**Background**

Builders of assembly and packing lines need a floor-mounted six-axis robot arm with a gripper that moves four heavy parts at a time. They build it into their own cells, so its floor and tool faces must match equipment that they already have. We expect to make 1,500 a year. We have foundry, machining, gear-cutting, sheet-metal, welding, moulding, coating and electronics shops, and regular suppliers of forgings, extrusions, drives, bearings, seals, cables and pneumatics.

**Goals**

- Carry 165 kg, gripper included, at 2,651 mm from the base axis to the wrist centre.
- Carry steady load moments of 921 N m about axes 4 and 5, and 490 N m about axis 6.
- Reach 110°/s on axes 1 to 3, then 175, 150 and 240°/s.
- Turn 180° each way at the base, at least 220° in all at the elbow, 360° each way at axes 4 and 6, and 130° each way at axis 5.
- Return to a taught point within ±0.2 mm.
- Grip four parts of up to 20 kg, 80 to 125 mm across the gripped faces, from nests 610 by 420 mm apart. Keep hold of them if the air fails.
- Hold any pose with the power off.
- Have hard stops on axes 1 to 3 that arrest the loaded arm from full speed.

**Constraints**

- At most 1,400 kg with the gripper.
- Floor: eight M20 anchors at (±270, ±200) and (±200, ±270) mm from the base axis.
- Tool face: screw circle, dowel hole and Ø160 pilot of ISO 9409-1-125-6-M10. Existing tools centre in a Ø63 H7 bore.
- Supply from a separate controller: 200 V three-phase, 5 kVA over a working cycle. Air at 6 bar.
- Ambient 0 to 45 °C.

# The design

**What the load asks of the shoulder**

The payload weighs 165 × 9.81 = 1,619 N. The wrist moments place it 921 / 1,619 = 0.57 m from the bend axis and 0.30 m from the flange axis.

I put the shoulder 285 mm ahead of the base axis and 650 mm up. The lower arm is 1,150 mm long, the elbow is offset by 250 and the forearm is 1,225. With the lower arm 76° forward, the reach is 285 + 1,150 sin 76° + √(1,225² + 250²) = 2,651 mm.

A parallelogram linkage would let the elbow's motor sit at the shoulder. But its bars go dead when they line up, so it gives less than 180°, and the brief wants 220°. I drive the elbow directly and get 250°.

At full reach the payload, at the wrist's full moment, makes 1,619 × (2.37 + 0.57) = 4.8 kN m at the shoulder, and I estimate that the links add nearly 5. A 4.5 kW servo of 28.4 N m through a 201:1 cycloidal reducer gives 28.4 × 201 × 0.85 = 4,850 N m. So the arm needs help of nearly 5 kN m. A drive of twice the size would draw on a 5 kVA supply just to stand still. A counterweight 0.54 m behind the shoulder would have to weigh 4,800 / (9.81 × 0.54) = 906 kg, which breaks the mass limit.

Springs do it. Three nested coils in a swinging barrel, 96 N/mm together, pull on a pin 180 mm from the shoulder axis. The barrel's trunnions stand so that the pin is at dead centre with the arm upright, where no help is wanted. At full lean the springs are 337 mm shorter than free: 32.3 kN at a lever of 0.179 m, or 5.8 kN m. The worst load left on the motor comes at about 30° of lean. I estimate it at 3,950 N m, or 4,500 with the load at the wrist's full moment. The wire sees up to about 720 MPa at full reach, so the springs go out for shot-peening and presetting.

The elbow takes the same motor and reducer. The payload at full moment makes 1,619 × 1.8 = 2.9 kN m there; with wrist and forearm I estimate 4,150.

The base's motor works against no weight, only inertia, which I put at 3,000 kg m² stretched out and loaded. Its reducer allows 7,800 N m at peak, which gives 2.6 rad/s² and full speed in 0.74 s. The motor stands off the axis and drives through 18 and 96 teeth and a hollow 36.6:1 reducer, 195:1 in all. That leaves the middle free for the cables. At 110°/s the three main motors run at up to 3,690 rpm, of 4,000 allowed. At this reach ±0.2 mm is 16 seconds of arc, so every axis ends in a cycloidal reducer, which has little backlash.

**Three drives through one slim forearm**

Wrist motors weigh 10 kg each. At the wrist, three of them would put about 360 N m on the elbow and need power cables through two more joints. I set them just above the elbow's axis and run three concentric shafts through the forearm. The outer one turns the roll reducer in the forearm's nose, 139:1 in all. The middle one reaches the bend reducer in one cheek of the yoke through mitre gears, 140:1. The inner one goes through the other cheek to a reducer behind the flange, 90:1. With 11.5 N m motors and 80% efficiency, axes 4 and 5 have about 1,280 N m and axis 6 has 830. The fastest wrist motor turns 4,050 rpm, of 4,500.

The inner shaft is 20 mm thick with some 950 mm between bearings. It would whirl near 2,700 rpm, and it turns 2,940. A sintered bush at mid-span halves the span and lifts the limit fourfold. The spur gears run at up to 18 m/s, so they are case-hardened and sent out for flank grinding.

**Castings, and where iron stops**

The base, turning head, lower arm, balancer case, wrist housing and yoke are ductile iron, sand-cast. At 1,500 a year patterns pay, and cores give closed sections that a weldment would need many plates and a stress relief for. The lower arm is a rounded box with walls of about 11 mm, cast round a core that prints out through its windows. Elbow housing and forearm are A356 aluminium, as their weight loads both shoulder and elbow. I allow 1.5° of draft in general, and 3 to 4 mm of stock on most machined faces.

**Stopping a full turn**

A fixed post 36 mm wide and a 44 mm dog at 325 mm radius would cost (36 + 44) / 325 rad = 14° of the base's turn. So the dog meets a lever that swings 34° each way against hardened pins. Springs centre it, so that the dog always meets its flank. At peak torque the dog pushes with 7,800 / 0.266 = 29 kN. In an overrun the lever bends and is renewed.

Shoulder and elbow have padded steel posts at 242 mm radius. They take 12,000 / 0.242 = 50 kN, about 325 MPa at the shank's root. That is just under yield, because the post must give before the iron does.

**Gripper, cables and hoses**

The gripper is a welded 6061 frame with four bought air clamps. Their pads open to 140 mm and close to 70. A jaw presses with about 425 N, so at a friction of 0.7 a clamp holds 2 × 425 × 0.7 = 595 N, three times a 20 kg part. Pilot-operated check valves on each clamp keep the air in when the supply fails.

The motor cables rise loose through the base axis. About 510 mm of them twist by 180°, which is 353° a metre. None goes beyond the elbow. Only an air hose and a signal cable go on to the gripper, outside the arm, with a loop on a floor pan for the base's turn.

**Assembly and service**

The reducer goes under the head, and that column onto the base, screwed from below. Then come the lower arm, the balancer, the elbow and the forearm, which is built up with its shafts beforehand. Four M10 jacking screws through the balancer's cap hold the springs while the eye pin goes in or out. Each reducer room has a grease inlet and an outlet, and each axis has an 8 mm zero hole on either link.

**Check against the brief**

- Payload and reach: the reach is met, at 2,651 mm. The payload isn't shown yet: 4,500 N m of 4,850 at the shoulder leaves 7%, on estimated weights and an assumed efficiency. Larger wrist reducers will use up some of the 350 N m between, so that sum must be redone with their weight, the links as weighed, the springs' tolerance and the motor's rating at 45 °C. If it fails, the shoulder's drive must grow. The roll reducer's tilting load is still to be confirmed.
- Wrist moments: missed by the reducers in a steady duty, though the motors give enough. The reducers are rated for endless running at 890 N m on axes 4 and 5 and 412 on axis 6, so 921 and 490 lie 3% and 19% over. Such a duty needs the next reducer size.
- Speeds: met by motor speed; cycle times are to be tested.
- Travel: met at the base (±180°), the elbow (250°, and 236° with the lower arm fully forward), and axes 4 and 6 (±360°). With the gripper's hose on, the ends of these travels wait for its longer loops. Axis 5 has ±130° with a bare wrist, but beyond about 100° this gripper can meet the forearm: missed with the gripper on. The wrist can also reach the floor. The controller must still be set to keep both out: with this gripper on it is to stop axis 5 at ±95°, and to bar wrist and gripper from the last 50 mm above the floor. A question to the buyer: is 95° enough with this gripper, or should it stand far enough off the flange for 130°, at a load that may pass 921 N m and that the new wrist reducers must then carry?
- Repeatability: to be tested.
- Gripping: met at rest, at 70 to 140 mm and three times the part's weight, with the clamps 610 by 420 mm apart. Four parts weigh 80 kg, of the 100 that the payload leaves beside the gripper. The grip in motion and without air is to be tested.
- Holding with the power off: met. The brakes give 43 × 201 = 8.6 kN m at shoulder and elbow, and at least 1,080 N m at the wrist, against loads of at most 4.5 kN m and 921 N m.
- Hard stops: I estimate that the elbow stops from full speed, to be tested. The shoulder absorbs about 2 kJ of at least 3.3, and the base 2.4 of 5.5: missed. Above roughly 85 and 70°/s, fully loaded and stretched out, these axes rely on software limits. Both need buffers of longer stroke that take the whole energy without overloading the iron. That stroke has to be worked out. At full lean the balancer's eye has only 3 mm left in the lower arm's slot, some 2°, and the springs 37 mm before they close, so slot and springs must be redrawn with it. At the base it twists the cables further, and the encoder cables' limit of 400° a metre leaves 24°.
- Mass: met. It is specified at 1,232 kg, my sum of the links, which leaves 168 kg; the first arm must still be weighed.
- Floor and tool faces: met in size. The foot has eight 22 mm holes at (±270, ±200) and (±200, ±270) mm. The flange has six M10 threads on a 125 mm circle, two 10 H7 dowel holes, the Ø160 pilot and a Ø63 bore. The model gives these last two no fit, so the flange's drawing must, with H7 for the bore.
- Supply: 200 V met; 5 kVA over a cycle to be tested, as not all motors can run at rated load without pause. Air met: at 5 of the 6 bar the pistons give each jaw 500 N before friction, and I count on 425.
- Ambient range: to be tested.

Other weak spots remain. The gripper hose bends to about 21 mm radius near the ends of travel, and to 11 with axes 4 and 5 both at their ends, where 50 is advised. It can kink or split there, so it needs longer loops, tried out over the whole travel until it keeps 50; they may swing wider. The outer spring's life and the roll reducer's tilting load need their suppliers' word. The base's foot is hard to feed by the gate, so the foundry cuts the first castings open before the pattern is passed.

**An arm that can still outrun its stops**

The model that follows has neither the new buffers, with the slot and springs redrawn to suit, nor the longer hose loops, and its wrist reducers are still the smaller size. All three hold up the robot's release, the buffers first.

design.py (build123d, millimetres) builds the pieces and their assembly, and ends with product, the parts list, where each made piece names the folder of its shop programs. Its other words: bodies: what moves as one, the first standing still; joins: how the copies of a body hold; joints: a tree, each at 0 in the pose drawn; loops: pins that close a linkage; couples: gears, screws, belts and cables; followers: pushed along until they touch; springs: their two ends; order: each copy with the way it comes from, and how far; show: about six seconds of the product at work; stands: false if it is held, hung or bolted down; mounted: what a wall, door or bench holds; pushed: stays until it is moved on; yearly: how many are made in a year; spec: the ratings, loads, sizes and flows of such a product; drives: what moves each axis; tools: tool points with their payload; harnesses: wires and cables with their ends, holds and runs, cut to length. Part 1 of 5:

FILE: design.py
"""Six-axis handling robot, 165 kg, 2,651 mm reach, with a spring balancer and a four-clamp gripper."""

import math
from bisect import bisect
from dataclasses import dataclass
from functools import cache
from itertools import accumulate

from build123d import *


# ------------------------------------------------------------------ axes and pose
J2_X, J2_Z = 285, 650
LOWER_ARM, ELBOW_OFFSET, FOREARM, WRIST_LENGTH = 1150, 250, 1225, 225
SWING, LEAN, RISE, ROLLED, BEND, TWIST = 15, 55, 20, -180, 70, 17
J1_LIMIT, J2_LIMITS, J4_LIMIT, J5_LIMIT, J6_LIMIT = 180, (-60, 76), 360, 130, 360
# The controller counts J3 from the horizontal, -142.5 to +230. Against the lower arm that is
# +230 - 60 with J2 fully back, and -80, which gives -142.5 from J2 = +62.5 on.
J3_LIMITS = (-80, 230 + J2_LIMITS[0])

# ------------------------------------------------------------------ shop sizes
DRAFT = 1.5
STOCK = 4  # left on a casting's machined faces
LEAD = 0.8  # lead-in of a bored seat
EDGE_BREAK = 0.4  # on the cut edges that a hand meets; it is cut or tumbled, and not drawn
PLAY = 0.04  # off a spigot's diameter
WIDE_PLAY = 0.16  # the same, in a large milled register
TIGHT = 0.02  # on a pressed diameter
SEATS = {17: 17.01, 30: 30.01, 45: 45.01, 35: 34.995, 55: 54.995, 62: 61.99, 72: 71.99, 75: 74.995}  # journals m5 and k5, then bores K7
PITCH = {3: 0.5, 4: 0.7, 5: 0.8, 6: 1, 8: 1.25, 10: 1.5, 12: 1.75, 16: 2, 20: 2.5, 36: 3}
CLEAR = {3: 3.4, 4: 4.5, 5: 5.5, 6: 6.6, 8: 9, 10: 11, 12: 13.5, 16: 17.5}
CAP_HEAD = {3: (5.5, 2.5), 4: (7, 3), 5: (8.5, 4), 6: (10, 5), 8: (13, 6), 10: (16, 8), 12: (18, 10), 16: (24, 14)}
KEYS = {17: (5, 3, 1.9), 22: (6, 4, 2.5), 28: (8, 5, 3.1), 30: (6, 4, 2.5), 45: (6, 4, 2.5)}  # DIN 6885-3: width, height, seat depth; the thin tubes take a small key
DOG_SCREW, DOG_POINT = (6, 7), (4, 3)  # ISO 4028 M6x10: diameter and length of thread and of point
WAYS = {"+X": (1, 0, 0), "-X": (-1, 0, 0), "+Y": (0, 1, 0), "-Y": (0, -1, 0), "+Z": (0, 0, 1), "-Z": (0, 0, -1)}
CENTRE = [(0, 0)]


def polar(radius, angle, about=(0, 0)):
    return about[0] + radius * math.cos(math.radians(angle)), about[1] + radius * math.sin(math.radians(angle))


def circle_of(count, d, start=0, about=(0, 0)):
    return [polar(d / 2, start + 360 * k / count, about) for k in range(count)]


def four(w, h, about=(0, 0)):
    return [(about[0] + i * w / 2, about[1] + j * h / 2) for i, j in ((-1, -1), (1, -1), (1, 1), (-1, 1))]


def box(u0, u1, v0, v1, r=0):
    return [(u0, v0, r), (u1, v0, r), (u1, v1, r), (u0, v1, r)]


def seat(side, level, at=(0, 0)):
    """The plane that looks toward side, at that level of its axis; at gives the other two coordinates in their order."""
    origin = list(at)
    origin.insert("XYZ".index(side[1]), level)
    return Plane(tuple(origin), x_dir=(0, 1, 0) if side[1] == "X" else (1, 0, 0), z_dir=WAYS[side])


@dataclass
class Cut:
    """A machined feature: the side it is cut from, the level of its face, and its places on that face."""
    label: str
    side: str
    level: float
    at: list

    def planes(self):
        return [seat(self.side, self.level, p) for p in self.at]


@dataclass
class Facing(Cut):
    size: object  # a diameter, or (width, height) with corners of the cutter's radius
    hole: float = 0
    above: float = STOCK + 1
    cutter: float = 40


@dataclass
class Bore(Cut):
    d: float
    depth: float
    cored: float = 0  # the opening that is there already
    lead: float = LEAD  # 0: a clearance, no fit
    above: float = 0


@dataclass
class Holes(Cut):
    d: float
    depth: float
    kind: str = "drill"  # or tap, ream
    spot: tuple = (0, 0)  # spot face or counterbore over the level: diameter, height
    fine: float = 0  # pitch, if not coarse
    way: float = 0  # depth to which it is drilled on
    tip: float = 140  # the drill's point angle

    @property
    def pitch(self):
        return self.fine or PITCH[self.d]

    @property
    def drill(self):
        return round(self.d - self.pitch + 0.01, 1) if self.kind == "tap" else self.d - 0.3 * (self.kind == "ream")

    @property
    def drilled(self):
        return self.way or self.depth + (2.5 * self.pitch if self.kind == "tap" else self.kind == "ream")


@dataclass
class Keyseat(Cut):
    width: float
    length: float
    depth: float


@dataclass
class Undercut(Cut):
    """Both inner faces of a fork, cut through the bore in its nearer ear."""
    d: float
    width: float
    cored: float
    through: float


@dataclass
class Groove(Cut):
    """A retaining ring's groove in a bore; it runs from its level toward the mouth."""
    d: float
    width: float


@dataclass
class Turned:
    """A round piece along Z from start: (diameter, z where it ends) outside and inside, and grooves (diameter, from, to)."""
    start: float
    outside: list
    inside: list = ()
    grooves: list = ()
    edge: float = 0.5
    leads: list = ()  # cones that lead a seal's lip on: (z of the edge, depth a side, length)

    @property
    def end(self):
        return self.outside[-1][1]

    def contour(self, inner=False):
        """(radius, z) along one side, with its edges chamfered."""
        steps, out, points, z0 = self.inside if inner else self.outside, -1 if inner else 1, [], self.start
        cones = {z: size for z, *size in self.leads if not inner}
        for k, (d, z1) in enumerate(steps):
            edges = (self.edge * (not 0 <= n < len(steps) or out * (d - steps[n][0]) > 2 * self.edge + 0.5) for n in (k - 1, k + 1))
            first, last = (cones.get(z, (edge, edge)) if edge else (0, 0) for z, edge in zip((z0, z1), edges))
            points += [(d / 2 - out * first[0], z0), (d / 2, z0 + first[1]), (d / 2, z1 - last[1]), (d / 2 - out * last[0], z1)]
            z0 = z1
        return list(dict.fromkeys(points)) or [(0, self.start), (0, self.end)]


@dataclass
class Gear:
    """A spur gear along Z: hub steps from z = 0, then the teeth."""
    module: float
    teeth: int
    width: float
    bore: float
    hub: list = ()
    recess: tuple = ()  # bearing seat or web in the toothed end: diameter, depth
    backlash: float = 0.15

    @property
    def blank(self):
        end = self.width + (self.hub[-1][1] if self.hub else 0)
        inside = [(self.bore, end - self.recess[1] - 1), (self.recess[0] - 4, end - self.recess[1]), (self.recess[0], end)] if self.recess else [(self.bore, end)]
        return Turned(0, [*self.hub, (self.module * (self.teeth + 2), end)], inside)


@dataclass
class Sheet:
    """A blank in the flat, underside on z = 0. Bends run along Y: (x where the bend starts, angle)."""
    t: float
    corners: list
    holes: list = ()
    windows: list = ()
    bends: list = ()

    @property
    def radius(self):
        return 1.5 * self.t

    def allowance(self, angle):
        return math.radians(abs(angle)) * (self.radius + 0.43 * self.t)


def keyseat(shaft, z, length):
    return Keyseat("keyseat", "+X", shaft / 2, [(0, z)], KEYS[shaft][0], length, KEYS[shaft][2])


def grease_port(side, level, at, depth, above=3, way=0):
    return Holes("grease port", side, level, at, 8, depth, "tap", (18, above) if above else (0, 0), fine=1, way=way)


def zero_hole(side, level, at, depth=6, way=0):
    """Each axis has one on either link. At zero a pin of 8 enters both, or on the wrist a bridge gauge with two such pins."""
    return Holes("zero hole 8 H7", side, level, [at], 8, depth, "ream", way=way)


def eyebolt_thread(side, level, at, d=12, depth=24):
    return Holes("eyebolt thread", side, level, at, d, depth, "tap")


def hub_screw(hub, bore, z):
    """The thread for a locating screw, opposite a hub's keyway."""
    return Holes("locating screw", "-X", -hub / 2, [(0, z)], DOG_SCREW[0], (hub - bore) / 2 + 2, "tap")


def dog_hole(shaft, z):
    return Holes("hole for the dog point", "-X", -shaft / 2, [(0, z)], DOG_POINT[0] + 0.1, DOG_POINT[1] + 2)


# ------------------------------------------------------------------ bought drives
@dataclass
class Motor:
    """A servo motor: flange face on z = 0, shaft along +Z."""
    flange: float
    plate: float
    pilot: float
    circle: float
    screw: int
    shaft: float
    shaft_end: float
    shaft_screw: int
    rotor: float
    stator_end: float
    brake_end: float
    encoder_end: float
    encoder: float
    o_ring: tuple
    socket: float  # half the power socket's width

    def holes(self, about=(0, 0)):
        return circle_of(4, self.circle, 45, about)

    @property
    def power_socket(self):
        return self.flange / 2 + max(self.socket + 1, 17), 0, -self.plate - 50

    @property
    def encoder_socket(self):
        return 16, 0, -self.encoder_end - 11


@dataclass
class Reducer:
    """A cycloidal reducer: the carrier's face on z = 0, the input toward +Z. Screws: (count, circle, thread, first angle)."""
    carrier: float
    body: float
    flange: float
    flange_from: float
    flange_to: float
    length: float
    case_screws: tuple
    carrier_screws: tuple
    input: Turned
    o_ring: tuple
    gap: float = 4  # from the carrier's face to the case
    face_ring: tuple = ()  # the O-ring in the carrier's face
    grease_way: tuple = ()

    @property
    def play(self):
        return WIDE_PLAY if self.body > 300 else PLAY

    def case_holes(self, about=(0, 0)):
        return circle_of(*self.case_screws[:2], self.case_screws[3], about)

    def carrier_holes(self, about=(0, 0)):
        return circle_of(*self.carrier_screws[:2], self.carrier_screws[3], about)


SHAFT_SHOULDER = 6
MAIN_MOTOR = Motor(180, 18, 114.3, 200, 12, 28, 67, 10, 105, 165, 220, 255, 100, (130, 3), 20)
WRIST_MOTOR = Motor(130, 12, 110, 145, 8, 22, 42, 8, 72, 130, 173, 203, 80, (116, 2), 14)
J1_MOTOR_ANGLE, J1_WHEEL_Z = 125, 147
J1_REDUCER = Reducer(320, 360, 440, 80, 110, 130, (16, 410, 16, J1_MOTOR_ANGLE + 11.25), (18, 270, 16, 10), Turned(20, [(166, 60), (180, 80), (166, J1_WHEEL_Z), (130, 153)], [(116, 153)]), (372, 4), 9, (236, 3), (108, 12))
ARM_REDUCER = Reducer(250, 310, 410, 24, 50, 135, (24, 380, 12, 7.5), (18, 210, 16, 10), Turned(30, [(30, 95), (46, 164)]), (330, 4), 9, (170, 3))
WRIST_REDUCER = Reducer(138, 165, 200, 26, 50, 78, (12, 184, 8, 0), (12, 104, 8, 15), Turned(10, [(58, 28), (70, 56), (58, 78)], [(45, 78)]), (167, 2), 4, (86, 2))
FLANGE_REDUCER = Reducer(124, 132, 159, 21, 37, 64, (12, 146, 6, 15), (12, 108, 8, 0), Turned(0, [(36, 22), (48, 42), (36, 64)], [(17, 64)]), (134, 1.5), 6, (60, 2), (27, 4))
CARRIER_SPIGOT = (84, 4)  # on the wrist reducers
J1_BORE, J1_BORE_LEAD = 112, (1.5, 4)  # in its carrier, with a lead-in for the O-ring of the cable tube
CARRIER_THROUGH = Holes("carrier screws", "+Z", 58, WRIST_REDUCER.carrier_holes(), CLEAR[8], 58, spot=(14, 20))
BEARINGS = {"6003": (17, 35, 10), "6903": (17, 30, 7), "6006": (30, 55, 13), "6009": (45, 75, 16), "6910": (50, 72, 12), "NA6908": (40, 62, 40), "NA4908": (40, 62, 22)}
# The wrist's cartridge locates the bend shaft. Its rear 6006 slides in the roll gear, with 1.5 of room for the shims and the warm forearm's growth
FLOATING_SEAT = (55.01, 17.5)  # bore H6, depth

# ------------------------------------------------------------------ gears
J1_PINION = Gear(3, 18, 29, MAIN_MOTOR.shaft, [(44, 35)])
J1_WHEEL = Gear(3, 96, 25, 130, recess=(240, 8))
# The spur gears run at 10 to 18 m/s, so after hardening their flanks are ground to ISO 1328 grade 5. The hob leaves stock for that.
# The shop has no gear grinder: the process sheets send them out for it, and its own steps end with the stock still on
ROLL_GEAR = Gear(2, 49, 18, 45, [(54, 4), (62, 36)], FLOATING_SEAT)
BEND_GEAR = Gear(2, 49, 18, 30, [(37, 6), (46, 17)], (SEATS[35], 10))
TWIST_GEAR = Gear(2, 43, 16, 17, [(22.5, 2), (32, 10)])
ROLL_PINION = Gear(2, 42, 20, WRIST_MOTOR.shaft, [(38, 79)])
BEND_PINION = Gear(2, 42, 20, WRIST_MOTOR.shaft, [(38, 47)])
TWIST_PINION = Gear(2, 35, 18, WRIST_MOTOR.shaft, [(38, 21)])
CHEEK_WHEEL = Gear(2.5, 46, 12, 17, [(22.5, 4), (34, 8)])
CHEEK_PINION = Gear(2.5, 38, 16, 17, [(22.5, 4)])
LARGE_MITRE = dict(module=2.5, teeth=25, face=11, bore=30, hub=[(44, 65), (37, 68)])  # z from the cone's apex
SMALL_MITRE = dict(module=2, teeth=20, face=8, bore=17, hub=[(26, 36), (21, 38)])
SMALL_MITRE_FRONT = 16
ROLL_SCREW, BEND_SCREW = (hub_screw(gear.hub[1][0], gear.bore, (gear.hub[0][1] + gear.hub[1][1]) / 2) for gear in (ROLL_GEAR, BEND_GEAR))
MITRE_SCREW = hub_screw(LARGE_MITRE["hub"][0][0], LARGE_MITRE["bore"], 51)


def centres(a, b):
    return a.module * (a.teeth + b.teeth) / 2


J1_WHEEL_HOLES = Holes("hub screws", "+Z", 16, circle_of(6, 148), CLEAR[8], 16)

# ------------------------------------------------------------------ cable clamps
CLAMP_WIDTH, CLAMP_FOOT, CLAMP_HEIGHT, CLAMP_SCREWS = 26, 8, 32, 62
TRUNK_BORE, ARM_BORE, HOSE_BORE = 36, 27, 17
HOSE_EYE = (-12, 64)  # on a twin clamp: across, high
HOSE_CLAMP_HEIGHT, HOSE_CLAMP_SCREWS = 18, 42


def clamp_holes(about, across, spacing=CLAMP_SCREWS):
    return circle_of(2, spacing, across, about)


# ------------------------------------------------------------------ base
FOOT, FOOT_T, FOOT_R, SOLE, FOOT_PAD = 640, 32, 50, 3, 156
FEET_AT, ANCHORS = circle_of(2, FOOT - FOOT_PAD - 2), four(540, 400) + four(400, 540)
J1_FACE = 135  # the carrier's seat
BASE_BARREL = [(0, 10), (239, 10), (234, 185, 6), (197, 185, 3), (195, J1_FACE + 6, 6), (0, J1_FACE + 6)]
BASE_BELL = [(0, -STOCK), (217, -STOCK), (213, 102, 18), (54, 102, 14), (52, 150), (0, 150)]
BOX_FACE, BOX_HALF, BOX_TOP, TUNNEL_TOP, PILLAR_TOP = -452, 156, 228, 150, 302
PLATE_Z = 112
LEVER_PIVOT, LEVER_SWING, LEVER_HALF, LEVER_TAIL, LEVER_PIN = (-405, 0), 34, 22, 46, (30, 90)
LEVER_PINS_AT = [polar(LEVER_HALF + LEVER_PIN[0] / 2 + 0.2, way * (90 - LEVER_SWING), polar(LEVER_TAIL, way * (180 - LEVER_SWING), LEVER_PIVOT)) for way in (-1, 1)]
BOX_WALL, BOX_WALL_Z = -390, 160  # inside the connector box, facing its opening
PLATE_SCREWS = [(y, z) for y in (-135, 0, 135) for z in (-97, 97)]
BASE_CARRIER_HOLES = Holes("carrier screws", "-Z", 105, J1_REDUCER.carrier_holes(), CLEAR[16], 37, spot=(28, 4))
BASE_PLATE_HOLES = Holes("plate screws", "-X", BOX_FACE, [(y, PLATE_Z + z) for y, z in PLATE_SCREWS], 6, 12, "tap")
BASE_LEVER_PINS = Bore("lever pin seats", "+Z", PILLAR_TOP, LEVER_PINS_AT, LEVER_PIN[0], 70)
LEVER_SPIGOT = (44, 75)
# Two springs pull the lever's tail to the middle, with 0.6 N m at full swing against 0.1 of friction, so that the dog always meets its flank.
# They are slim and lie close on the lever, because the balancer's cap sweeps over them when the arm leans forward
LEVER_SPRING = dict(wire=0.8, outer=6.5, active_coils=51, free_length=52)
PEG_D, PEG_NECK, BASE_PEG, LEVER_PEG = 6, (4.4, 3), 45, 25  # DIN 1469: the neck's diameter and its distance from the top; lengths
HOOK_Z, LEVER_PEG_AT, BASE_PEGS_AT = 24, (-41, 0), [(-32, -82), (-32, 82)]  # from the lever's pivot
BASE_PEG_HOLES = Holes("spring pegs", "+Z", PILLAR_TOP, [(LEVER_PIVOT[0] + x, y) for x, y in BASE_PEGS_AT], PEG_D, BASE_PEG - HOOK_Z - PEG_NECK[1])
# Fresh grease goes in at the deck, down through the wheel and the reducer, and leaves by the drain under the carrier
BASE_DRAIN = Holes("grease drain", "+X", 236, [(0, 118)], 16, 16, "tap", fine=1.5, way=136, tip=118)
BASE_SUMP = Holes("way to the drain", "+Z", J1_FACE, [(J1_REDUCER.grease_way[0], 0)], J1_REDUCER.grease_way[1], 18)
FOOT_CLAMP_AT, FOOT_CLAMP_TURN = (287, 0), 0
BASE_CLAMP_HOLES = Holes("hose clamp screws", "+Z", FOOT_T, clamp_holes(FOOT_CLAMP_AT, FOOT_CLAMP_TURN, HOSE_CLAMP_SCREWS), 6, 12, "tap")
# The hose's loop slides on a half-round floor pan. Its x runs through the foot's front corner.
PAN_R, PAN_TURN, PAN_CORNER = 620, -45, (FOOT / 2 + 2) * math.sqrt(2)
PAN_HOLES = Holes("fixture and drain holes", "+Z", 3, [polar(PAN_R - 80, angle) for angle in (-75, -25, 25, 75)], CLEAR[6], 3)
FLOOR_PAN = Sheet(3, [(-10, -PAN_CORNER - 10, 8), (-10, -PAN_R, 8), (PAN_R, -PAN_R, PAN_R - 1), (PAN_R, PAN_R, PAN_R - 1), (-10, PAN_R, 8), (-10, PAN_CORNER + 10, 8), (PAN_CORNER, 0, FOOT_R)], [PAN_HOLES])
PAN_RIM = (PAN_R - 8, 4, 30)  # flat bar that keeps the loop in: radius, thickness, height
LUG_SIDES, LUG_REACH = (0, -90), 18
LUG_AT = (FOOT / 2 - LUG_REACH, -55)
PAN_LUG = Sheet(4, box(-12, 53.1, -18, 18, 3), [Holes("foot", "+Z", 4, CENTRE, CLEAR[6], 4)], bends=[(LUG_REACH, -90)])
BASE_LUG_HOLES = Holes("floor pan screws", "+Z", FOOT_T, [polar(LUG_AT[1], side + 90, polar(LUG_AT[0], side)) for side in LUG_SIDES], 6, 12, "tap")
BASE_LOCATING_HOLES = [Holes(f"locating holes {d} H7", "-Z", 0, at, d, FOOT_T + 2, "ream") for d, at in ((20, [(0, -290), (0, 290)]), (16, [(290, -100), (290, 100)]))]
BASE_ANCHOR_FACES = Bore("anchor spot faces", "+Z", FOOT_T, ANCHORS, 44, 2, 22, lead=0)
BASE_ANCHOR_HOLES = Holes("anchor holes", "-Z", 0, ANCHORS, BASE_ANCHOR_FACES.cored, FOOT_T + 1)
BASE_JACK_HOLES = Holes("levelling screws", "+Z", FOOT_T, four(260, 570), 8, FOOT_T, "tap")
BASE_EYEBOLTS = eyebolt_thread("+Z", FOOT_T, four(560, 560), 20, FOOT_T + 5)  # four ISO 3266 eyebolts M20 lift the folded robot
J1_ZERO_AT = (-336, 0)
BASE_ZERO = zero_hole("+Z", TUNNEL_TOP, J1_ZERO_AT, 10, way=10)
BASE_EARTH = Holes("earth screw", "-X", BOX_WALL + 1, [(70, BOX_WALL_Z)], 6, 11, "tap", (22, 1))
BASE_BRACKET_HOLES = Holes("bracket screws", "-X", BOX_WALL, circle_of(2, 50, 0, (0, BOX_WALL_Z)), 6, 11, "tap")


def post_seat(side, level, at, d, depth):
    """The bore for a post's spigot, and the thread under it."""
    return [Bore("post seats", side, level, at, d, depth + 1), Holes("post screws", side, level - sum(WAYS[side]) * (depth + 1), at, 12, 20, "tap")]


def post_counterbore(post):
    return Bore("counterbore", "+Z", post.end, CENTRE, 20, post.end - post.start - POST_FLOOR, lead=0)


BASE_CUTS = [
    Facing("feet", "-Z", 0, FEET_AT, (FOOT_PAD + 4, FOOT + 2)),
    BASE_ANCHOR_HOLES,
    BASE_CARRIER_HOLES,
    *BASE_LOCATING_HOLES,
    Bore("carrier register", "+Z", J1_FACE + 6, CENTRE, J1_REDUCER.carrier, 6, 100),
    Bore("cable tube seat", "+Z", J1_FACE, CENTRE, 124, 4, 100),
    Facing("lever seat", "+Z", PILLAR_TOP, [(-413, 0)], (110, 230)),
    BASE_ANCHOR_FACES,
    *post_seat("+Z", PILLAR_TOP, [LEVER_PIVOT], *LEVER_SPIGOT), BASE_LEVER_PINS, BASE_PEG_HOLES, BASE_SUMP, BASE_CLAMP_HOLES, BASE_LUG_HOLES,
    Facing("plate seat", "-X", BOX_FACE, [(0, 114)], (350, 280)), BASE_PLATE_HOLES, BASE_EARTH, BASE_BRACKET_HOLES,
]
TUBE_RING, TUBE_RING_Z = (107, 3), 10
CABLE_TUBE = Turned(-4, [(124 - WIDE_PLAY, 0), (J1_BORE - 0.4, 18), (110, 216)], [(100, 216)], [(107.3, TUBE_RING_Z - 2, TUBE_RING_Z + 2)], edge=1, leads=[(216, 2.7, 7.5)])
# The tube stands 13 above the deck. A rubber boot in its mouth sheds water and chips, and keeps the trunk off the steel
TRUNK_BOOT = [(46, -22), (49, -22), (50.2, -18), (50.2, 0), (56, 0), (56, 3), (22, 20), (22, 24), (19, 24), (19, 18), (46, 4)]
# The lever swings each way against its hardened pins, which lets J1 make a full turn. At peak torque the dog brings 29 kN: 290 MPa in the
# lever's waist. In an overrun the waist bends, at 53 kN rising to 75, and the lever is renewed; the iron round pin and post then sees 275 MPa of its 320.
STOP_LEVER = Sheet(20, [(x, way * y, r) for way in (-1, 1) for x, y, r in [(-54, LEVER_HALF, 4), (-34, LEVER_HALF, 8), (0, 46, 30), (38, 13.5, 16), (62, 18, 20), (104, 18, 16)][::-way]],
                   [Holes("pivot", "+Z", 20, CENTRE, 48.2, 20), Holes("spring peg", "+Z", 20, [LEVER_PEG_AT], PEG_D, 20)])
POST_FLOOR = 32  # under the head of the screw that keeps a post in
LEVER_POST = Turned(-LEVER_SPIGOT[1], [(LEVER_SPIGOT[0] - PLAY, 0), (47.9, 21), (54, 26)], [(CLEAR[12], 26)])
LEVER_STOP_PIN = Turned(0, [(LEVER_PIN[0] + 2.5 * TIGHT, LEVER_PIN[1])], edge=2)
POST_D, POST_SPIGOT = 56, 50
STOP_POST = Turned(-POST_SPIGOT, [(POST_D - PLAY, 0), (34, 37)], [(CLEAR[12], 37)], edge=1)
STOP_PAD_D, STOP_PAD_BORE, STOP_PAD_LENGTH, STOP_RADIUS, DOG_HALF = 67, 33, 36, 242, 25
DOG_LEAD, LUG_LEAD = (math.degrees(math.asin((STOP_PAD_D / 2 + half + 2) / STOP_RADIUS)) for half in (DOG_HALF + 1, 0))  # from a post to the dog's middle, or the lug's end, at a limit
# The trunk bracket's x runs downward from its screws, then into the tunnel. It goes in with the harness, through the connector opening.
BASE_CLAMP_AT = (160, 0)
TRUNK_BRACKET = Sheet(4, box(-14, 176, -42, 42, 6), [Holes("foot", "+Z", 4, [(0, y) for y, _ in BASE_BRACKET_HOLES.at], CLEAR[6], 4), Holes("clamp", "+Z", 4, clamp_holes(BASE_CLAMP_AT, 90), CLEAR[6], 4)],
                      bends=[(43, -90)])

# The connector plate's x runs across the base, its y upward.
SOCKETS_AT, SOCKET_SCREWS, SOCKET_HEIGHT, HOOD_HEIGHT = [(30, 0), (88, 0)], (32, 130), 28, 76
BATTERY_AT, BATTERY_SCREWS, BATTERY_HEIGHT, HATCH_SIZE, HOLDER_AT = (-58, 48), (96, 66), 19, (82, 64), (0, 13)  # the board's battery plugs stand in the hatch
BOARD_AT, BOARD_SIZE, BOARD_SCREWS, BOARD_T, SPACER = (-58, -17), (100, 90), (90, 80), 1.6, 10
# FG is the cables' screen. The board bonds it to the earthed plate through its spacers, and hands it on to the screen of the cabinet's cable.
ENCODER_PINS = [("+5V", "red"), ("GND", "black"), ("BAT", "orange"), ("GND", "brown"), ("DATA{}+", "blue"), ("DATA{}-", "white"), ("FG", "screen")]
LINK_PINS = ["VIN", "GND", *(f"DATA{n}{pole}" for n in range(1, 7) for pole in "+-"), "FG"]
PLATE_OUTLINE, PLATE_T = box(-146, 146, -108, 108, 10), 4
PLATE_HOLES = Holes("plate screws", "+Z", PLATE_T, PLATE_SCREWS, CLEAR[6], PLATE_T)
PLATE_SOCKET_HOLES = Holes("socket screws", "+Z", PLATE_T, [p for at in SOCKETS_AT for p in four(*SOCKET_SCREWS, at)], 4, 6, "tap")
PLATE_COVER_HOLES = Holes("cover screws", "+Z", PLATE_T, four(*BATTERY_SCREWS, BATTERY_AT), 4, 6, "tap")
PLATE_EARTH = Holes("earth screw", "+Z", PLATE_T, [(3, 70)], 6, 7, "tap")  # its spot is masked, and a serrated washer bites into it
EARTH_WASHER = (11, 6.4, 0.7)
CONNECTOR_PLATE = Sheet(PLATE_T, PLATE_OUTLINE, [PLATE_HOLES, PLATE_SOCKET_HOLES, PLATE_COVER_HOLES, PLATE_EARTH, Holes("spacers", "+Z", PLATE_T, four(*BOARD_SCREWS, BOARD_AT), 3, 6, "tap")],
                        [box(x - 18, x + 18, -56, 56, 3) for x, _ in SOCKETS_AT] + [[(*p, 3) for p in four(*HATCH_SIZE, BATTERY_AT)]])
# The screws seat both flat gaskets at 2 MPa; they are drawn unsqueezed
PLATE_GASKET = Sheet(1, PLATE_OUTLINE, [Holes("plate screws", "+Z", 1, PLATE_SCREWS, CLEAR[6], 1)], [box(-122, 122, -84, 84, 10)])
COVER_OUTLINE = box(-55, 55, -40, 40, 6)
HOLDER_SCREWS = 68
BATTERY_HOLES = Holes("holder screws", "+Z", 3, circle_of(2, HOLDER_SCREWS, 0, HOLDER_AT), 3, 5, "tap")
BATTERY_COVER = Sheet(3, COVER_OUTLINE, [Holes("cover screws", "+Z", 3, four(*BATTERY_SCREWS), CLEAR[4], 3), BATTERY_HOLES])
BATTERY_GASKET = Sheet(1, COVER_OUTLINE, [Holes("cover screws", "+Z", 1, four(*BATTERY_SCREWS), CLEAR[4], 1)], [[(*p, 3) for p in four(*HATCH_SIZE)]])

# ------------------------------------------------------------------ turning head
J2 = (J2_X, J2_Z)
J2_FACE = -110  # y of the carrier's face
J2_SEAT = J2_FACE + ARM_REDUCER.flange_to
MOTOR_SETBACK = 170  # from an arm reducer's carrier face to its motor
HEAD_SEAT = J1_FACE + J1_REDUCER.flange_to
RING_R, RING_Z, RING_TOP, ROOF, DECK, J1_MOTOR_Z = 350, 278, 296, 314, 338, 350
J1_MOTOR_AT = polar(centres(J1_PINION, J1_WHEEL), J1_MOTOR_ANGLE)
J1_DOG, J1_DOG_AT = [(0, RING_Z + 4), (22, RING_Z + 4), (21, 330, 4), (0, 330)], (325, 0)
J1_DOG_RIB = box(236, 346, -32, 32, 10)  # under the ring
TRUNNION, BALANCER_Y, TRUNNION_HALF, CHEEK_GAP, CHEEK_T = (-250, 590), -185, 172, 5, 35
CHEEK_OUT = TRUNNION_HALF + CHEEK_GAP + CHEEK_T
PIN_SEAT = CHEEK_OUT + 4
TURNTABLE = [(0, HEAD_SEAT - STOCK), (249, HEAD_SEAT - STOCK), (250, RING_Z, 6), (RING_R, RING_Z), (RING_R - 1, RING_TOP, 3), (258, RING_TOP, 8), (204, 304, 12), (186, DECK, 14), (0, DECK)]
RING_WINDOWS, RING_WINDOW = [(20, 48), (64, 92), (158, 186), (201, 224), (304, 340)], (296, 50)
SHOULDER_DRUM = [(0, J2_SEAT - STOCK), (238, J2_SEAT - STOCK), (237, -22, 8), (196, -18, 10), (188, 45, 12), (166, 48, 5), (164, 96, 4), (151, 96, 4), (150, 52, 4), (140, 52, 4), (138, 64), (0, 64)]
DRUM_CORNER = 12  # inside, between the drum and the motor's wall
POST_BOSS = ((170, 72), (STOP_RADIUS, 45))  # along a radius of the drum
PEDESTAL = [(RING_Z + 8, box(84, 232, -54, 120, 24)), (540, box(110, 452, -54, 38, 24))]
PEDESTAL_POCKET = [(310, box(108, 226, -28, 150, 14)), (541, box(132, 424, -28, 150, 14))]
ZERO_LUG = [(J2_X - 40, 870), (J2_X + 60, 870), (J2_X + 38, 940, 10), (J2_X - 18, 940, 10)]
INNER_CHEEK = [(-225, 288), (120, 288), (120, 730), (-90, 668, 260), (-300, 672, 40), (-328, 560, 40), (-225, 400, 80)]
CABLE_WINDOW = [(-82, DECK + 1), (82, DECK + 1), (82, 575, 50), (-82, 575, 50)]
OUTER_CHEEK = [(-190, 418, 30), (33, 418, 20), (33, 645, 35), (-262, 645), (-305, 560, 20)]
KNEE = [(RING_Z + 8, box(-135, 55, -212, -135, 20)), (452, box(-196, 26, -392, -352, 14))]
GUARD_Y = BALANCER_Y - PIN_SEAT
ACCESSORY_PAD, TRANSPORT_PAD, GUARD_PAD = (-85, 595), (-85, 522), (-25, 465)
CENTRE_CLAMP_AT, DECK_CLAMP_AT = (-10, 612), (50, -98)  # on the inner cheek and on the deck
HEAD_CASE_HOLES = Holes("J1 case screws", "-Z", HEAD_SEAT, J1_REDUCER.case_holes(), 16, 29, "tap")
HEAD_RING_HOLES = Holes("limit dog holes", "-Z", RING_Z, circle_of(24, 672, 7.5), 8, 21, "tap")
J2_ZERO_AT, J3_ZERO_AT = (10, 258), (0, -228)  # from their axes
HEAD_EYEBOLTS = [eyebolt_thread("+Z", z, [at]) for at, z in (((-60, BALANCER_Y - CHEEK_OUT + 17), 645), ((-160, BALANCER_Y + CHEEK_OUT - 17), 669.5), ((J2_X + 20, -44), 940))]
HEAD_J1_MOTOR_HOLES = Holes("J1 motor screws", "+Z", J1_MOTOR_Z, MAIN_MOTOR.holes(J1_MOTOR_AT), 12, 21, "tap")
HEAD_DECK_HOLES = Holes("deck clamp screws", "+Z", DECK + 4, clamp_holes(DECK_CLAMP_AT, 0), 6, 12, "tap")
HEAD_CENTRE_HOLES = Holes("centre clamp screws", "+Y", BALANCER_Y + PIN_SEAT, clamp_holes(CENTRE_CLAMP_AT, 0), 6, 12, "tap")
HEAD_J1_PORTS = grease_port("+Z", DECK - 1, [(45, 130), (-125, -45)], 26)
HEAD_J2_CASE_HOLES = Holes("J2 case screws", "-Y", J2_SEAT, ARM_REDUCER.case_holes(J2), 12, 27, "tap")
J2_POST_ANGLES = [90 - limit - math.copysign(DOG_LEAD, limit) for limit in J2_LIMITS]
J2_POSTS_AT = [polar(STOP_RADIUS, angle, J2) for angle in J2_POST_ANGLES]
HEAD_POSTS = post_seat("-Y", J2_SEAT, J2_POSTS_AT, POST_D, POST_SPIGOT)
HEAD_J2_MOTOR_HOLES = Holes("J2 motor screws", "+Y", J2_FACE + MOTOR_SETBACK, MAIN_MOTOR.holes(J2), 12, 20, "tap")
HEAD_J2_PORT = grease_port("+Y", J2_FACE + MOTOR_SETBACK, [polar(115, 90, J2)], 34, 0)
HEAD_J1_ZERO = zero_hole("-Z", RING_Z, J1_ZERO_AT, RING_TOP - RING_Z + 1)
HEAD_DOG_HOLES = Holes("J2 limit dog holes", "-Y", J2_SEAT, circle_of(24, 448, 25, J2)[:4], 10, 20, "tap")
HEAD_PAD_HOLES = Holes("accessory and transport pads", "-Y", GUARD_Y, four(80, 34, ACCESSORY_PAD) + circle_of(2, 80, 0, TRANSPORT_PAD), 12, 24, "tap")
HEAD_GUARD_HOLES = Holes("guard screws", "-Y", GUARD_Y, circle_of(2, 70, 0, GUARD_PAD), 8, 16, "tap")
HEAD_PIN_HOLES = [Holes("trunnion screws", side, BALANCER_Y + way * PIN_SEAT, circle_of(6, 96, 0, TRUNNION), 10, 19, "tap") for side, way in (("-Y", -1), ("+Y", 1))]
HEAD_CUTS = [
    Facing("J1 case seat", "-Z", HEAD_SEAT, CENTRE, 506, 340),
    Bore("J1 case register", "-Z", HEAD_SEAT, CENTRE, J1_REDUCER.body, 23, 350), HEAD_CASE_HOLES,
    Bore("tube seal seat", "-Z", ROOF, CENTRE, 130, 12, 114), HEAD_J1_ZERO,
    Facing("J1 motor seat", "+Z", J1_MOTOR_Z, [J1_MOTOR_AT], (204, 204), 100),
    Bore("J1 motor pilot", "+Z", J1_MOTOR_Z, [J1_MOTOR_AT], MAIN_MOTOR.pilot, 7, 70),
    Facing("deck clamp pad", "+Z", HEAD_DECK_HOLES.level, [DECK_CLAMP_AT], (110, 44)),
    HEAD_J1_MOTOR_HOLES, HEAD_DECK_HOLES, HEAD_J1_PORTS,
    Facing("J2 case seat", "-Y", J2_SEAT, [J2], 484, 290),
    Facing("stop post seats", "-Y", J2_SEAT, J2_POSTS_AT, 100),
    Bore("J2 case register", "-Y", J2_SEAT, [J2], ARM_REDUCER.body, 30, 300), HEAD_J2_CASE_HOLES, *HEAD_POSTS,
    HEAD_DOG_HOLES,
    zero_hole("-Y", J2_SEAT + 2, (J2_X + J2_ZERO_AT[0], J2_Z + J2_ZERO_AT[1]), 29),
    Facing("outer cheek pads", "-Y", GUARD_Y, [(-145, 550)], (420, 290)),
    HEAD_PAD_HOLES, HEAD_GUARD_HOLES,
    Bore("outer trunnion bore", "-Y", GUARD_Y, [TRUNNION], 64, CHEEK_T + 5, 54),
    Facing("J2 motor seat", "+Y", J2_FACE + MOTOR_SETBACK, [J2], 290, 100),
    Bore("J2 motor pilot", "+Y", J2_FACE + MOTOR_SETBACK, [J2], MAIN_MOTOR.pilot, 7, 90), HEAD_J2_MOTOR_HOLES, HEAD_J2_PORT,
    Facing("inner trunnion seat", "+Y", BALANCER_Y + PIN_SEAT, [TRUNNION], 180, 50),
    Bore("inner trunnion bore", "+Y", BALANCER_Y + PIN_SEAT, [TRUNNION], 64, CHEEK_T + 5, 54), *HEAD_PIN_HOLES,
    Facing("centre clamp pad", "+Y", HEAD_CENTRE_HOLES.level, [CENTRE_CLAMP_AT], (110, 44)), HEAD_CENTRE_HOLES,
]
# The head guard's x runs downward from its screws, its y forward.
GUARD_CLAMP_AT, GUARD_HOSE_AT = (38, 200), (46, 298)
HEAD_GUARD = Sheet(3, [(-38, -62, 5), (38, -62, 5), (38, 95, 10), (100, 185), (160, 185, 5), (160, 285, 5), (102, 285), (78, 330, 45), (26, 330, 10), (26, 258, 5), (-42, 258, 5), (-42, 98, 5), (-38, 70)],
                   [Holes("foot", "+Z", 3, circle_of(2, 70, 90), CLEAR[8], 3), Holes("clamps", "+Z", 3, clamp_holes(GUARD_CLAMP_AT, 0) + clamp_holes(GUARD_HOSE_AT, 90, HOSE_CLAMP_SCREWS), CLEAR[6], 3)], bends=[(108, -90)])

# ------------------------------------------------------------------ balancer: x toward the rod, y along the trunnions
CRANK = 180  # from J2 to the rod's pin
CRANK_AT = polar(CRANK, math.degrees(math.atan2(TRUNNION[1] - J2_Z, TRUNNION[0] - J2_X)))  # dead centre with the arm upright
CASE_REAR, SPRING_SEAT, CASE_NOSE = -232, 180, 240
# Three nested springs, 96 N/mm together: the rod pulls with 16.5 to 32.5 kN and takes up to 5.8 kN m off J2. With Wahl's factor the wire
# sees 365 MPa with the arm upright, 610 at 60 degrees and 720 at full reach
SPRINGS = {f"{name} spring": dict(wire=wire, outer=outer, active_coils=coils, free_length=580, hand=hand)
           for name, wire, outer, coils, hand in (("Outer", 25, 260, 6.25, "right"), ("Middle", 20, 202, 8.25, "left"), ("Inner", 15, 154, 10.75, "right"))}
SEAT_STEP = 4  # steps in the case and on the piston centre each spring at both ends
SPRING_STEPS = [(s["outer"] / 2 + 3 - n, SPRING_SEAT + SEAT_STEP * (k + n)) for k, s in enumerate(list(SPRINGS.values())[1:]) for n in (0, 1)]
BALANCER_BARREL = [(0, CASE_REAR - STOCK), (168, CASE_REAR - STOCK), (165, 40, 400), (146, 203, 30), (52, 208, 8), (48, CASE_NOSE + STOCK), (0, CASE_NOSE + STOCK)]
BALANCER_ROOM = [(0, -300), (136, -296), (136, -200, 8), (154, -180, 12), (152, 40, 380), (135, SPRING_SEAT, 3), *SPRING_STEPS, (23, SPRING_STEPS[-1][1]), (23, 300), (0, 301)]
TRUNNION_BOSS = [(0, 134), (56, 135, 4), (50, TRUNNION_HALF + 2), (0, TRUNNION_HALF + 4)]
CAP_SCREWS = circle_of(8, 304, 22.5)
BALANCER_VENTS = Holes("vents", "+X", 209, circle_of(4, 132, 45), 8, 27)
BALANCER_EYEBOLT = eyebolt_thread("+Z", 178, [(-22, 0)], depth=30)
BUSH_PORT = grease_port("+Z", 56, [(CASE_NOSE - 15, 0)], 10, 0, 32)
TRUNNION_DEPTH = BEARINGS["NA4908"][2] + 3
# The balancer's three pivots only swing, and its pull never reverses. So their pins are ground to f6 and slide into the inner rings by hand, on
# fitting paste, with no force on the needles. The eye's ring is shut in between its washers, a trunnion's between washer and relief
PIVOT_D, RING_FLOAT = BEARINGS["NA4908"][0] - 0.03, 1
BALANCER_CUTS = [
    Facing("cap seat", "-X", CASE_REAR, CENTRE, 346, 260),
    Bore("cap register", "-X", CASE_REAR, CENTRE, 280, 8, 270),
    Holes("cap screws", "-X", CASE_REAR, CAP_SCREWS, 10, 18, "tap"),
    Facing("nose", "+X", CASE_NOSE, CENTRE, 110, 40),
    Bore("bush seat", "+X", CASE_NOSE, CENTRE, 55, 58, 44),
    *[cut for side, way in (("-Y", -1), ("+Y", 1)) for cut in (
        Facing("trunnion boss", side, way * TRUNNION_HALF, CENTRE, 112),
        Bore("trunnion bearing seat", side, way * TRUNNION_HALF, CENTRE, SEATS[62], TRUNNION_DEPTH),
        Bore("relief", side, way * (TRUNNION_HALF - TRUNNION_DEPTH), CENTRE, 54, RING_FLOAT, lead=0))],
]
BALANCER_CAP = [(0, -9), (143, -9), (144, -3), (168, -3), (167, 14, 8), (140, 42, 12), (63, 43, 2), (60, 47, 2), (0, 47)]
BALANCER_CAP_ROOM = [(0, -35), (133, -35), (134, -3), (133, 14, 6), (114, 32, 8), (0, 32)]
BALANCER_CAP_HOLES = Holes("cap screws", "+Z", 10, CAP_SCREWS, CLEAR[10], 14, spot=(18, 32))
# With the cover off, four screws M10x70 in its threads push the piston on and hold the springs, so that the eye pin goes in and out unloaded.
JACKING_HOLES = Holes("cover and jacking screws", "+Z", BALANCER_CAP[-1][1], circle_of(4, 94, 45), 10, 18, "tap")
BALANCER_CAP_BORE = Bore("way for the rod's end", "+Z", JACKING_HOLES.level, CENTRE, 70, 16, lead=0)
BALANCER_COVER = (116, 6, 3)  # diameter, vent, thickness
BALANCER_CAP_SPIGOT = (280 - 0.1, 6)
EYE_R, EYE_WIDTH, EYE_NECK = 46, 46, 54
ROD_D, ROD_THREAD, PISTON_BACK, NUT_SEAT, EYE_SHANK = 45, 36, 588, 590, 95  # piston, nut and shank measured from the pin
PISTON = Turned(-4 * SEAT_STEP, [*((s["outer"] - 2 * s["wire"] - 2, -SEAT_STEP * k) for k, s in reversed(list(enumerate(SPRINGS.values())))), (250, 14)],
                [(ROD_THREAD + 0.2, NUT_SEAT - PISTON_BACK), (68, 14)], edge=1)
ROD = Turned(EYE_SHANK - 42, [(ROD_THREAD, EYE_SHANK), (ROD_D - 0.16, PISTON_BACK + PISTON.start), (ROD_THREAD, NUT_SEAT + 42)],
             grooves=[(31.5, EYE_SHANK - 10, EYE_SHANK), (31.5, PISTON_BACK + PISTON.start, PISTON_BACK + PISTON.start + 7)], edge=2)
# The eye is tightened on the rod's shoulder to 500 N m, which clamps it with twice the springs' pull. Wherever it then stands, two dog-point
# screws lock it in the groove behind the thread. The slotted nut takes a cross pin
ROD_PIN, ROD_NUT = (6, 45), (55, 29, 38)  # DIN 935: across flats, height under the slots, height
ROD_FLATS = [Facing("spanner flats 41", side, way * 20.5, [(0, EYE_SHANK - 8)], (80, 44), above=2) for side, way in (("+X", 1), ("-X", -1))]
ROD_PIN_HOLE = Holes("cross pin", "+X", ROD_THREAD / 2, [(0, NUT_SEAT + ROD_NUT[1] + 3.5)], ROD_PIN[0], ROD_THREAD)
EYE_SCREWS = [Holes("locating screw", side, way * EYE_NECK / 2, [(-ROD.grooves[0][1] - DOG_POINT[0] / 2 - 0.2, 0)], DOG_SCREW[0], 11, "tap") for side, way in (("-Y", -1), ("+Y", 1))]
ROD_WIPER, PIN_SEAL = (ROD_D, 52, 4), (40, 47, 4)
BUSH_GROOVE = BUSH_PORT.at[0][0] - CASE_NOSE
ROD_BUSH = Turned(-50, [(55 + 4 * TIGHT, 0), (68, 7)], [(ROD_D, 2.5), (ROD_WIPER[1], 7)], [(52, BUSH_GROOVE - 3, BUSH_GROOVE + 3)])  # pressing it in takes 0.07 of the rod's play
BUSH_GREASE_WAY = Holes("grease way", "+X", 26, [(0, BUSH_GROOVE)], 4, 52)

EYE_CUTS = [*(Facing("cheek", side, way * EYE_WIDTH / 2, [(-26, 0)], (180, 110)) for side, way in (("+Z", 1), ("-Z", -1))), Facing("shank end", "-X", -EYE_SHANK, CENTRE, 90),
            Bore("bearing seat", "+Z", EYE_WIDTH / 2, CENTRE, SEATS[62], EYE_WIDTH + 1, 52), Holes("rod thread", "-X", -EYE_SHANK, CENTRE, ROD_THREAD, 47, "tap", fine=3)]
TRUNNION_PIN = Turned(TRUNNION_HALF - TRUNNION_DEPTH - PIN_SEAT, [(PIVOT_D, TRUNNION_HALF + 4 - PIN_SEAT), (64 - PLAY, 0), (124, 14)], edge=1)
TRUNNION_PIN_HOLES = Holes("flange screws", "+Z", 5, circle_of(6, 96), CLEAR[10], 5, spot=(18, 9))
TRUNNION_PORT = grease_port("+Z", TRUNNION_PIN.end, CENTRE, 16, 0)
TRUNNION_GREASE_WAY = Holes("grease way", "-Z", TRUNNION_PIN.start, CENTRE, 9, -TRUNNION_PIN.start - 2)

# ------------------------------------------------------------------ lower arm: z along it, x forward
J3_FACE = -225  # y of the carrier's face
ARM_PARTING, ARM_WALL, HUB_WEB, ELBOW_WEB, GUARD_SEAT, EAR_FACE = -245, 11, -146, -268, -304, -266
# Rows: along, rear edge, front edge, outer face, inner face.
ARM_ROWS = [(60, -150, 180, -276, -122), (200, -104, 182, -286, -122), (340, -98, 168, -294, -126), (570, -122, 140, -296, -152),
            (800, -142, 116, -298, -202), (920, -148, 110, -300, -226), (1090, -150, 112, -302, -228)]
ARM_FULLNESS, ARM_HOLLOW = (4.5, 4), (158, 985)
SHOULDER_HUB = [(0, -285), (197, -285, 14), (198, ARM_PARTING), (194, J2_FACE + 5, 8), (0, J2_FACE + 5)]
HUB_POCKETS = [[(46, -135, 16), (134, -100, 60), (176, 0, 130), (134, 100, 60), (46, 135, 16)], [(-46, 132, 16), (-114, 94, 40), (-120, 0, 100), (-114, -94, 40), (-46, -132, 16)]]
HUB_ROOM = box(-30, 30, -268, -138, 12)
GATE_PAD = box(-26, 26, -200, -186, 3)
ELBOW_HUB = [(0, ELBOW_WEB - 12), (70, ELBOW_WEB - 12, 6), (84, ELBOW_WEB - 2, 6), (140, ELBOW_WEB - 2, 10), (147, -315, 5), (166, -315, 7), (168, ARM_PARTING), (167, J3_FACE + 5, 4), (0, J3_FACE + 5)]
CRANK_BOSS = [(0, EAR_FACE - 3), (53, EAR_FACE - 3, 3), (54, ARM_PARTING), (50, -114, 8), (0, -114)]
ROD_SLOT = (-130, 30)  # floor and half width as cast
THRUST_PAD = 66  # cast on either wall of the slot, and milled for the eye's washers
FORK_WIDTH = 54
FORK = Undercut("thrust pads", "-Y", BALANCER_Y - FORK_WIDTH / 2, [CRANK_AT], THRUST_PAD + 4, FORK_WIDTH, FORK_WIDTH - 6, 46)
ROD_RELIEF = [(-132, -100), (-140, -189), (-114, -189)]  # for the rod with J2 fully forward
ARM_WINDOWS = [box(12, 88, 387, 497, 36), box(-14, 32, 812, 862, 22)]
INNER_WINDOW = box(-28, 48, 590, 700, 36)
GUARDS_AT = [(20, 245), (20, 700)]  # the twin clamps
GUARD_SCREWS_AT = [(60, 320), (60, 565)]
J3 = (0, LOWER_ARM)
ARM_J2_HOLES = Holes("J2 carrier screws", "-Y", HUB_WEB, [p for p in ARM_REDUCER.carrier_holes() if abs(p[0]) > 60], CLEAR[16], 42, spot=(26, 5))
ARM_J3_HOLES = Holes("J3 carrier screws", "-Y", ELBOW_WEB, ARM_REDUCER.carrier_holes(J3), CLEAR[16], 49, spot=(28, 3))
ARM_PIN_HOLES = Holes("pin screws", "-Y", EAR_FACE, circle_of(3, 68, 180, CRANK_AT), 6, 13, "tap")
ARM_PORTS = [grease_port("-Y", ELBOW_WEB - 12, [J3], 56, 0), grease_port("-Y", HUB_WEB - 2, circle_of(2, 120), 40, 0)]
CARRIER_RELIEF = 160
ARM_GUARD_HOLES = Holes("guard screws", "-Y", GUARD_SEAT, GUARD_SCREWS_AT, 6, 12, "tap")
J3_POST_ANGLES, POST_PAD = (-76, -108), box(-114, 96, 882, 952, 30)  # round J3, for its lower and its upper limit
ARM_POSTS = post_seat("+Y", J3_FACE + 6, [polar(STOP_RADIUS, angle, J3) for angle in J3_POST_ANGLES], POST_D, POST_SPIGOT)
DOG_RIB = box(-150, 230, -172, -100)  # across the hollow behind the dog of J2
ARM_EYEBOLT = eyebolt_thread("-Y", -302, [(80, 882)])
ARM_ZERO_HOLES = [zero_hole("+Y", J2_SEAT - 8, J2_ZERO_AT, 10), zero_hole("+Y", ARM_POSTS[0].level, (J3_ZERO_AT[0], LOWER_ARM + J3_ZERO_AT[1]), 10)]
ARM_PIN_FLANGE = Bore("pin flange seat", "-Y", EAR_FACE - 3, [CRANK_AT], 88, 3, lead=0, above=17)
ARM_CUTS = [
    Bore("J2 carrier register", "+Y", J2_FACE + 5, CENTRE, ARM_REDUCER.carrier, 5, CARRIER_RELIEF),
    Bore("J3 carrier register", "+Y", J3_FACE + 5, [J3], ARM_REDUCER.carrier, 5, CARRIER_RELIEF),
    Facing("post pad", "+Y", ARM_POSTS[0].level, [(-9, 919)], (230, 80)), *ARM_POSTS,
    *ARM_ZERO_HOLES,
    Facing("guard pads", "-Y", GUARD_SEAT, [(25, 280), (25, 630)], (150, 230)),
    ARM_PIN_FLANGE,
    Bore("pin seat, outer ear", "-Y", EAR_FACE, [CRANK_AT], FORK.through, 59),
    Bore("inner ear face", "+Y", CRANK_BOSS[-1][1], [CRANK_AT], 56, 2, lead=0, above=10),
    Bore("pin seat, inner ear", "+Y", CRANK_BOSS[-1][1] - 2, [CRANK_AT], 36, 44),
    FORK, ARM_J2_HOLES, ARM_J3_HOLES, ARM_PIN_HOLES, ARM_GUARD_HOLES, ARM_EYEBOLT,
    Holes("clamp screws", "-Y", GUARD_SEAT, [p for at in GUARDS_AT for p in clamp_holes(at, 0)], 6, 12, "tap"),
]
EYE_MIDDLE = EAR_FACE - BALANCER_Y
EYE_PIN = Turned(-148, [(36 - PLAY, EYE_MIDDLE - 26), (PIVOT_D, EYE_MIDDLE + 28), (46 - PLAY, 0), (84, 6)], grooves=[(39, EYE_MIDDLE - 2.5, EYE_MIDDLE + 2.5)], edge=1)
EYE_WASHER = Turned(20.05, [(62 + 2 * TIGHT, FORK.width / 2 - 0.5)], [(41, 21.8), (PIN_SEAL[1], FORK.width / 2 - 0.5)])  # takes the end thrust and holds the seal, at the trunnions too
EYE_PIN_HOLES = Holes("flange screws", "+Z", 6, circle_of(3, 68, 180), CLEAR[6], 6)
EYE_PIN_JACKS = Holes("forcing screws", "+Z", EYE_PIN.end, circle_of(3, 68), 6, 8, "tap")
EYE_PORT = grease_port("+Z", EYE_PIN.end, CENTRE, 10, 0, EYE_PIN.end + BALANCER_Y - EAR_FACE + 2)
EYE_GREASE_WAY = Holes("grease way", "+X", PIVOT_D / 2, [(0, EYE_MIDDLE)], 3, 20)  # to the groove under the hole in the bearing's inner ring


def arm_guard(k, z0, z1):
    holes = Holes("screws", "+Z", 3, [*clamp_holes(GUARDS_AT[k], 0), GUARD_SCREWS_AT[k]], CLEAR[6], 3)
    return Sheet(3, [(14, z0, 4), (132, z0, 6), (132, z1, 6), (14, z1, 4), (14, GUARDS_AT[k][1] + 26, 4), (-24, GUARDS_AT[k][1] + 20, 6), (-24, GUARDS_AT[k][1] - 20, 6), (14, GUARDS_AT[k][1] - 26, 4)], [holes], bends=[(90, 90)])


LOWER_GUARD, UPPER_GUARD = arm_guard(0, 160, 350), arm_guard(1, 535, 785)

# ------------------------------------------------------------------ elbow housing: x along the forearm
J3_SEAT = J3_FACE + ARM_REDUCER.flange_to
ELBOW_PARTING, MOTOR_WALL, FOREARM_ROOT, GEARBOX_SIDE, GEARBOX_TOP = -150, 172, 320, 134, 396
J4 = (0, ELBOW_OFFSET)
# Each wrist drive: its pinion, its gear, and where its motor stands round the forearm, from -Y toward +Z.
WRIST_DRIVES = [(ROLL_PINION, ROLL_GEAR, 230), (BEND_PINION, BEND_GEAR, 130), (TWIST_PINION, TWIST_GEAR, 20)]
WRIST_MOTORS_AT = [polar(centres(pinion, gear), 180 - angle, J4) for pinion, gear, angle in WRIST_DRIVES]
ELBOW_DRUM = [(0, J3_SEAT - STOCK), (209, J3_SEAT - STOCK), (210, ELBOW_PARTING), (209, -136, 5), (178, -133, 8), (174, -68, 22), (140, -62, 5), (138, -51), (0, -51)]
GEARBOX = [(-168, 92, 14), (GEARBOX_SIDE, 92, 26), (GEARBOX_SIDE, GEARBOX_TOP, 34), (-12, GEARBOX_TOP, 34), (-62, 362, 50), (-168, 352, 44)]
GEAR_ROOM = [(-148, 110, 30), (116, 110, 30), (116, 378, 30), (-4, 378, 30), (-58, 344), (-148, 336, 30)]
GEAR_ROOM_X = (195, 293)
ELBOW_WEB_OUTLINE = [(0, 0), (150, -120), (238, 0, 120), (322, 150, 60), (322, 325, 12), (176, 325, 20), (-24, 200)]
ELBOW_CHIN = [(ELBOW_PARTING, [(112, -130, 16), (222, -5, 60), (292, 108, 4), (112, 108, 4)]), (112, [(150, 30, 16), (235, 40, 60), (285, 104, 4), (150, 104, 4)])]
CHIN_POCKET = [(-144, [(100, -118), (208, 4, 50), (263, 92, 4), (100, 92)]), (98, [(100, 33), (226, 54, 40), (258, 92, 4), (100, 92)])]
# The posts on the lower arm meet the two ends of a lug that is cast along the web.
STOP_LUG = [(215, J3_SEAT), (268, J3_SEAT), (266, J3_SEAT - 39, 4), (217, J3_SEAT - 39, 4)]
STOP_LUG_ENDS = [(angle - limit - math.copysign(LUG_LEAD, limit)) % 360 for angle, limit in zip(J3_POST_ANGLES, J3_LIMITS)]
GEARBOX_PAD, PAD_SCREWS = (246, 44), 70
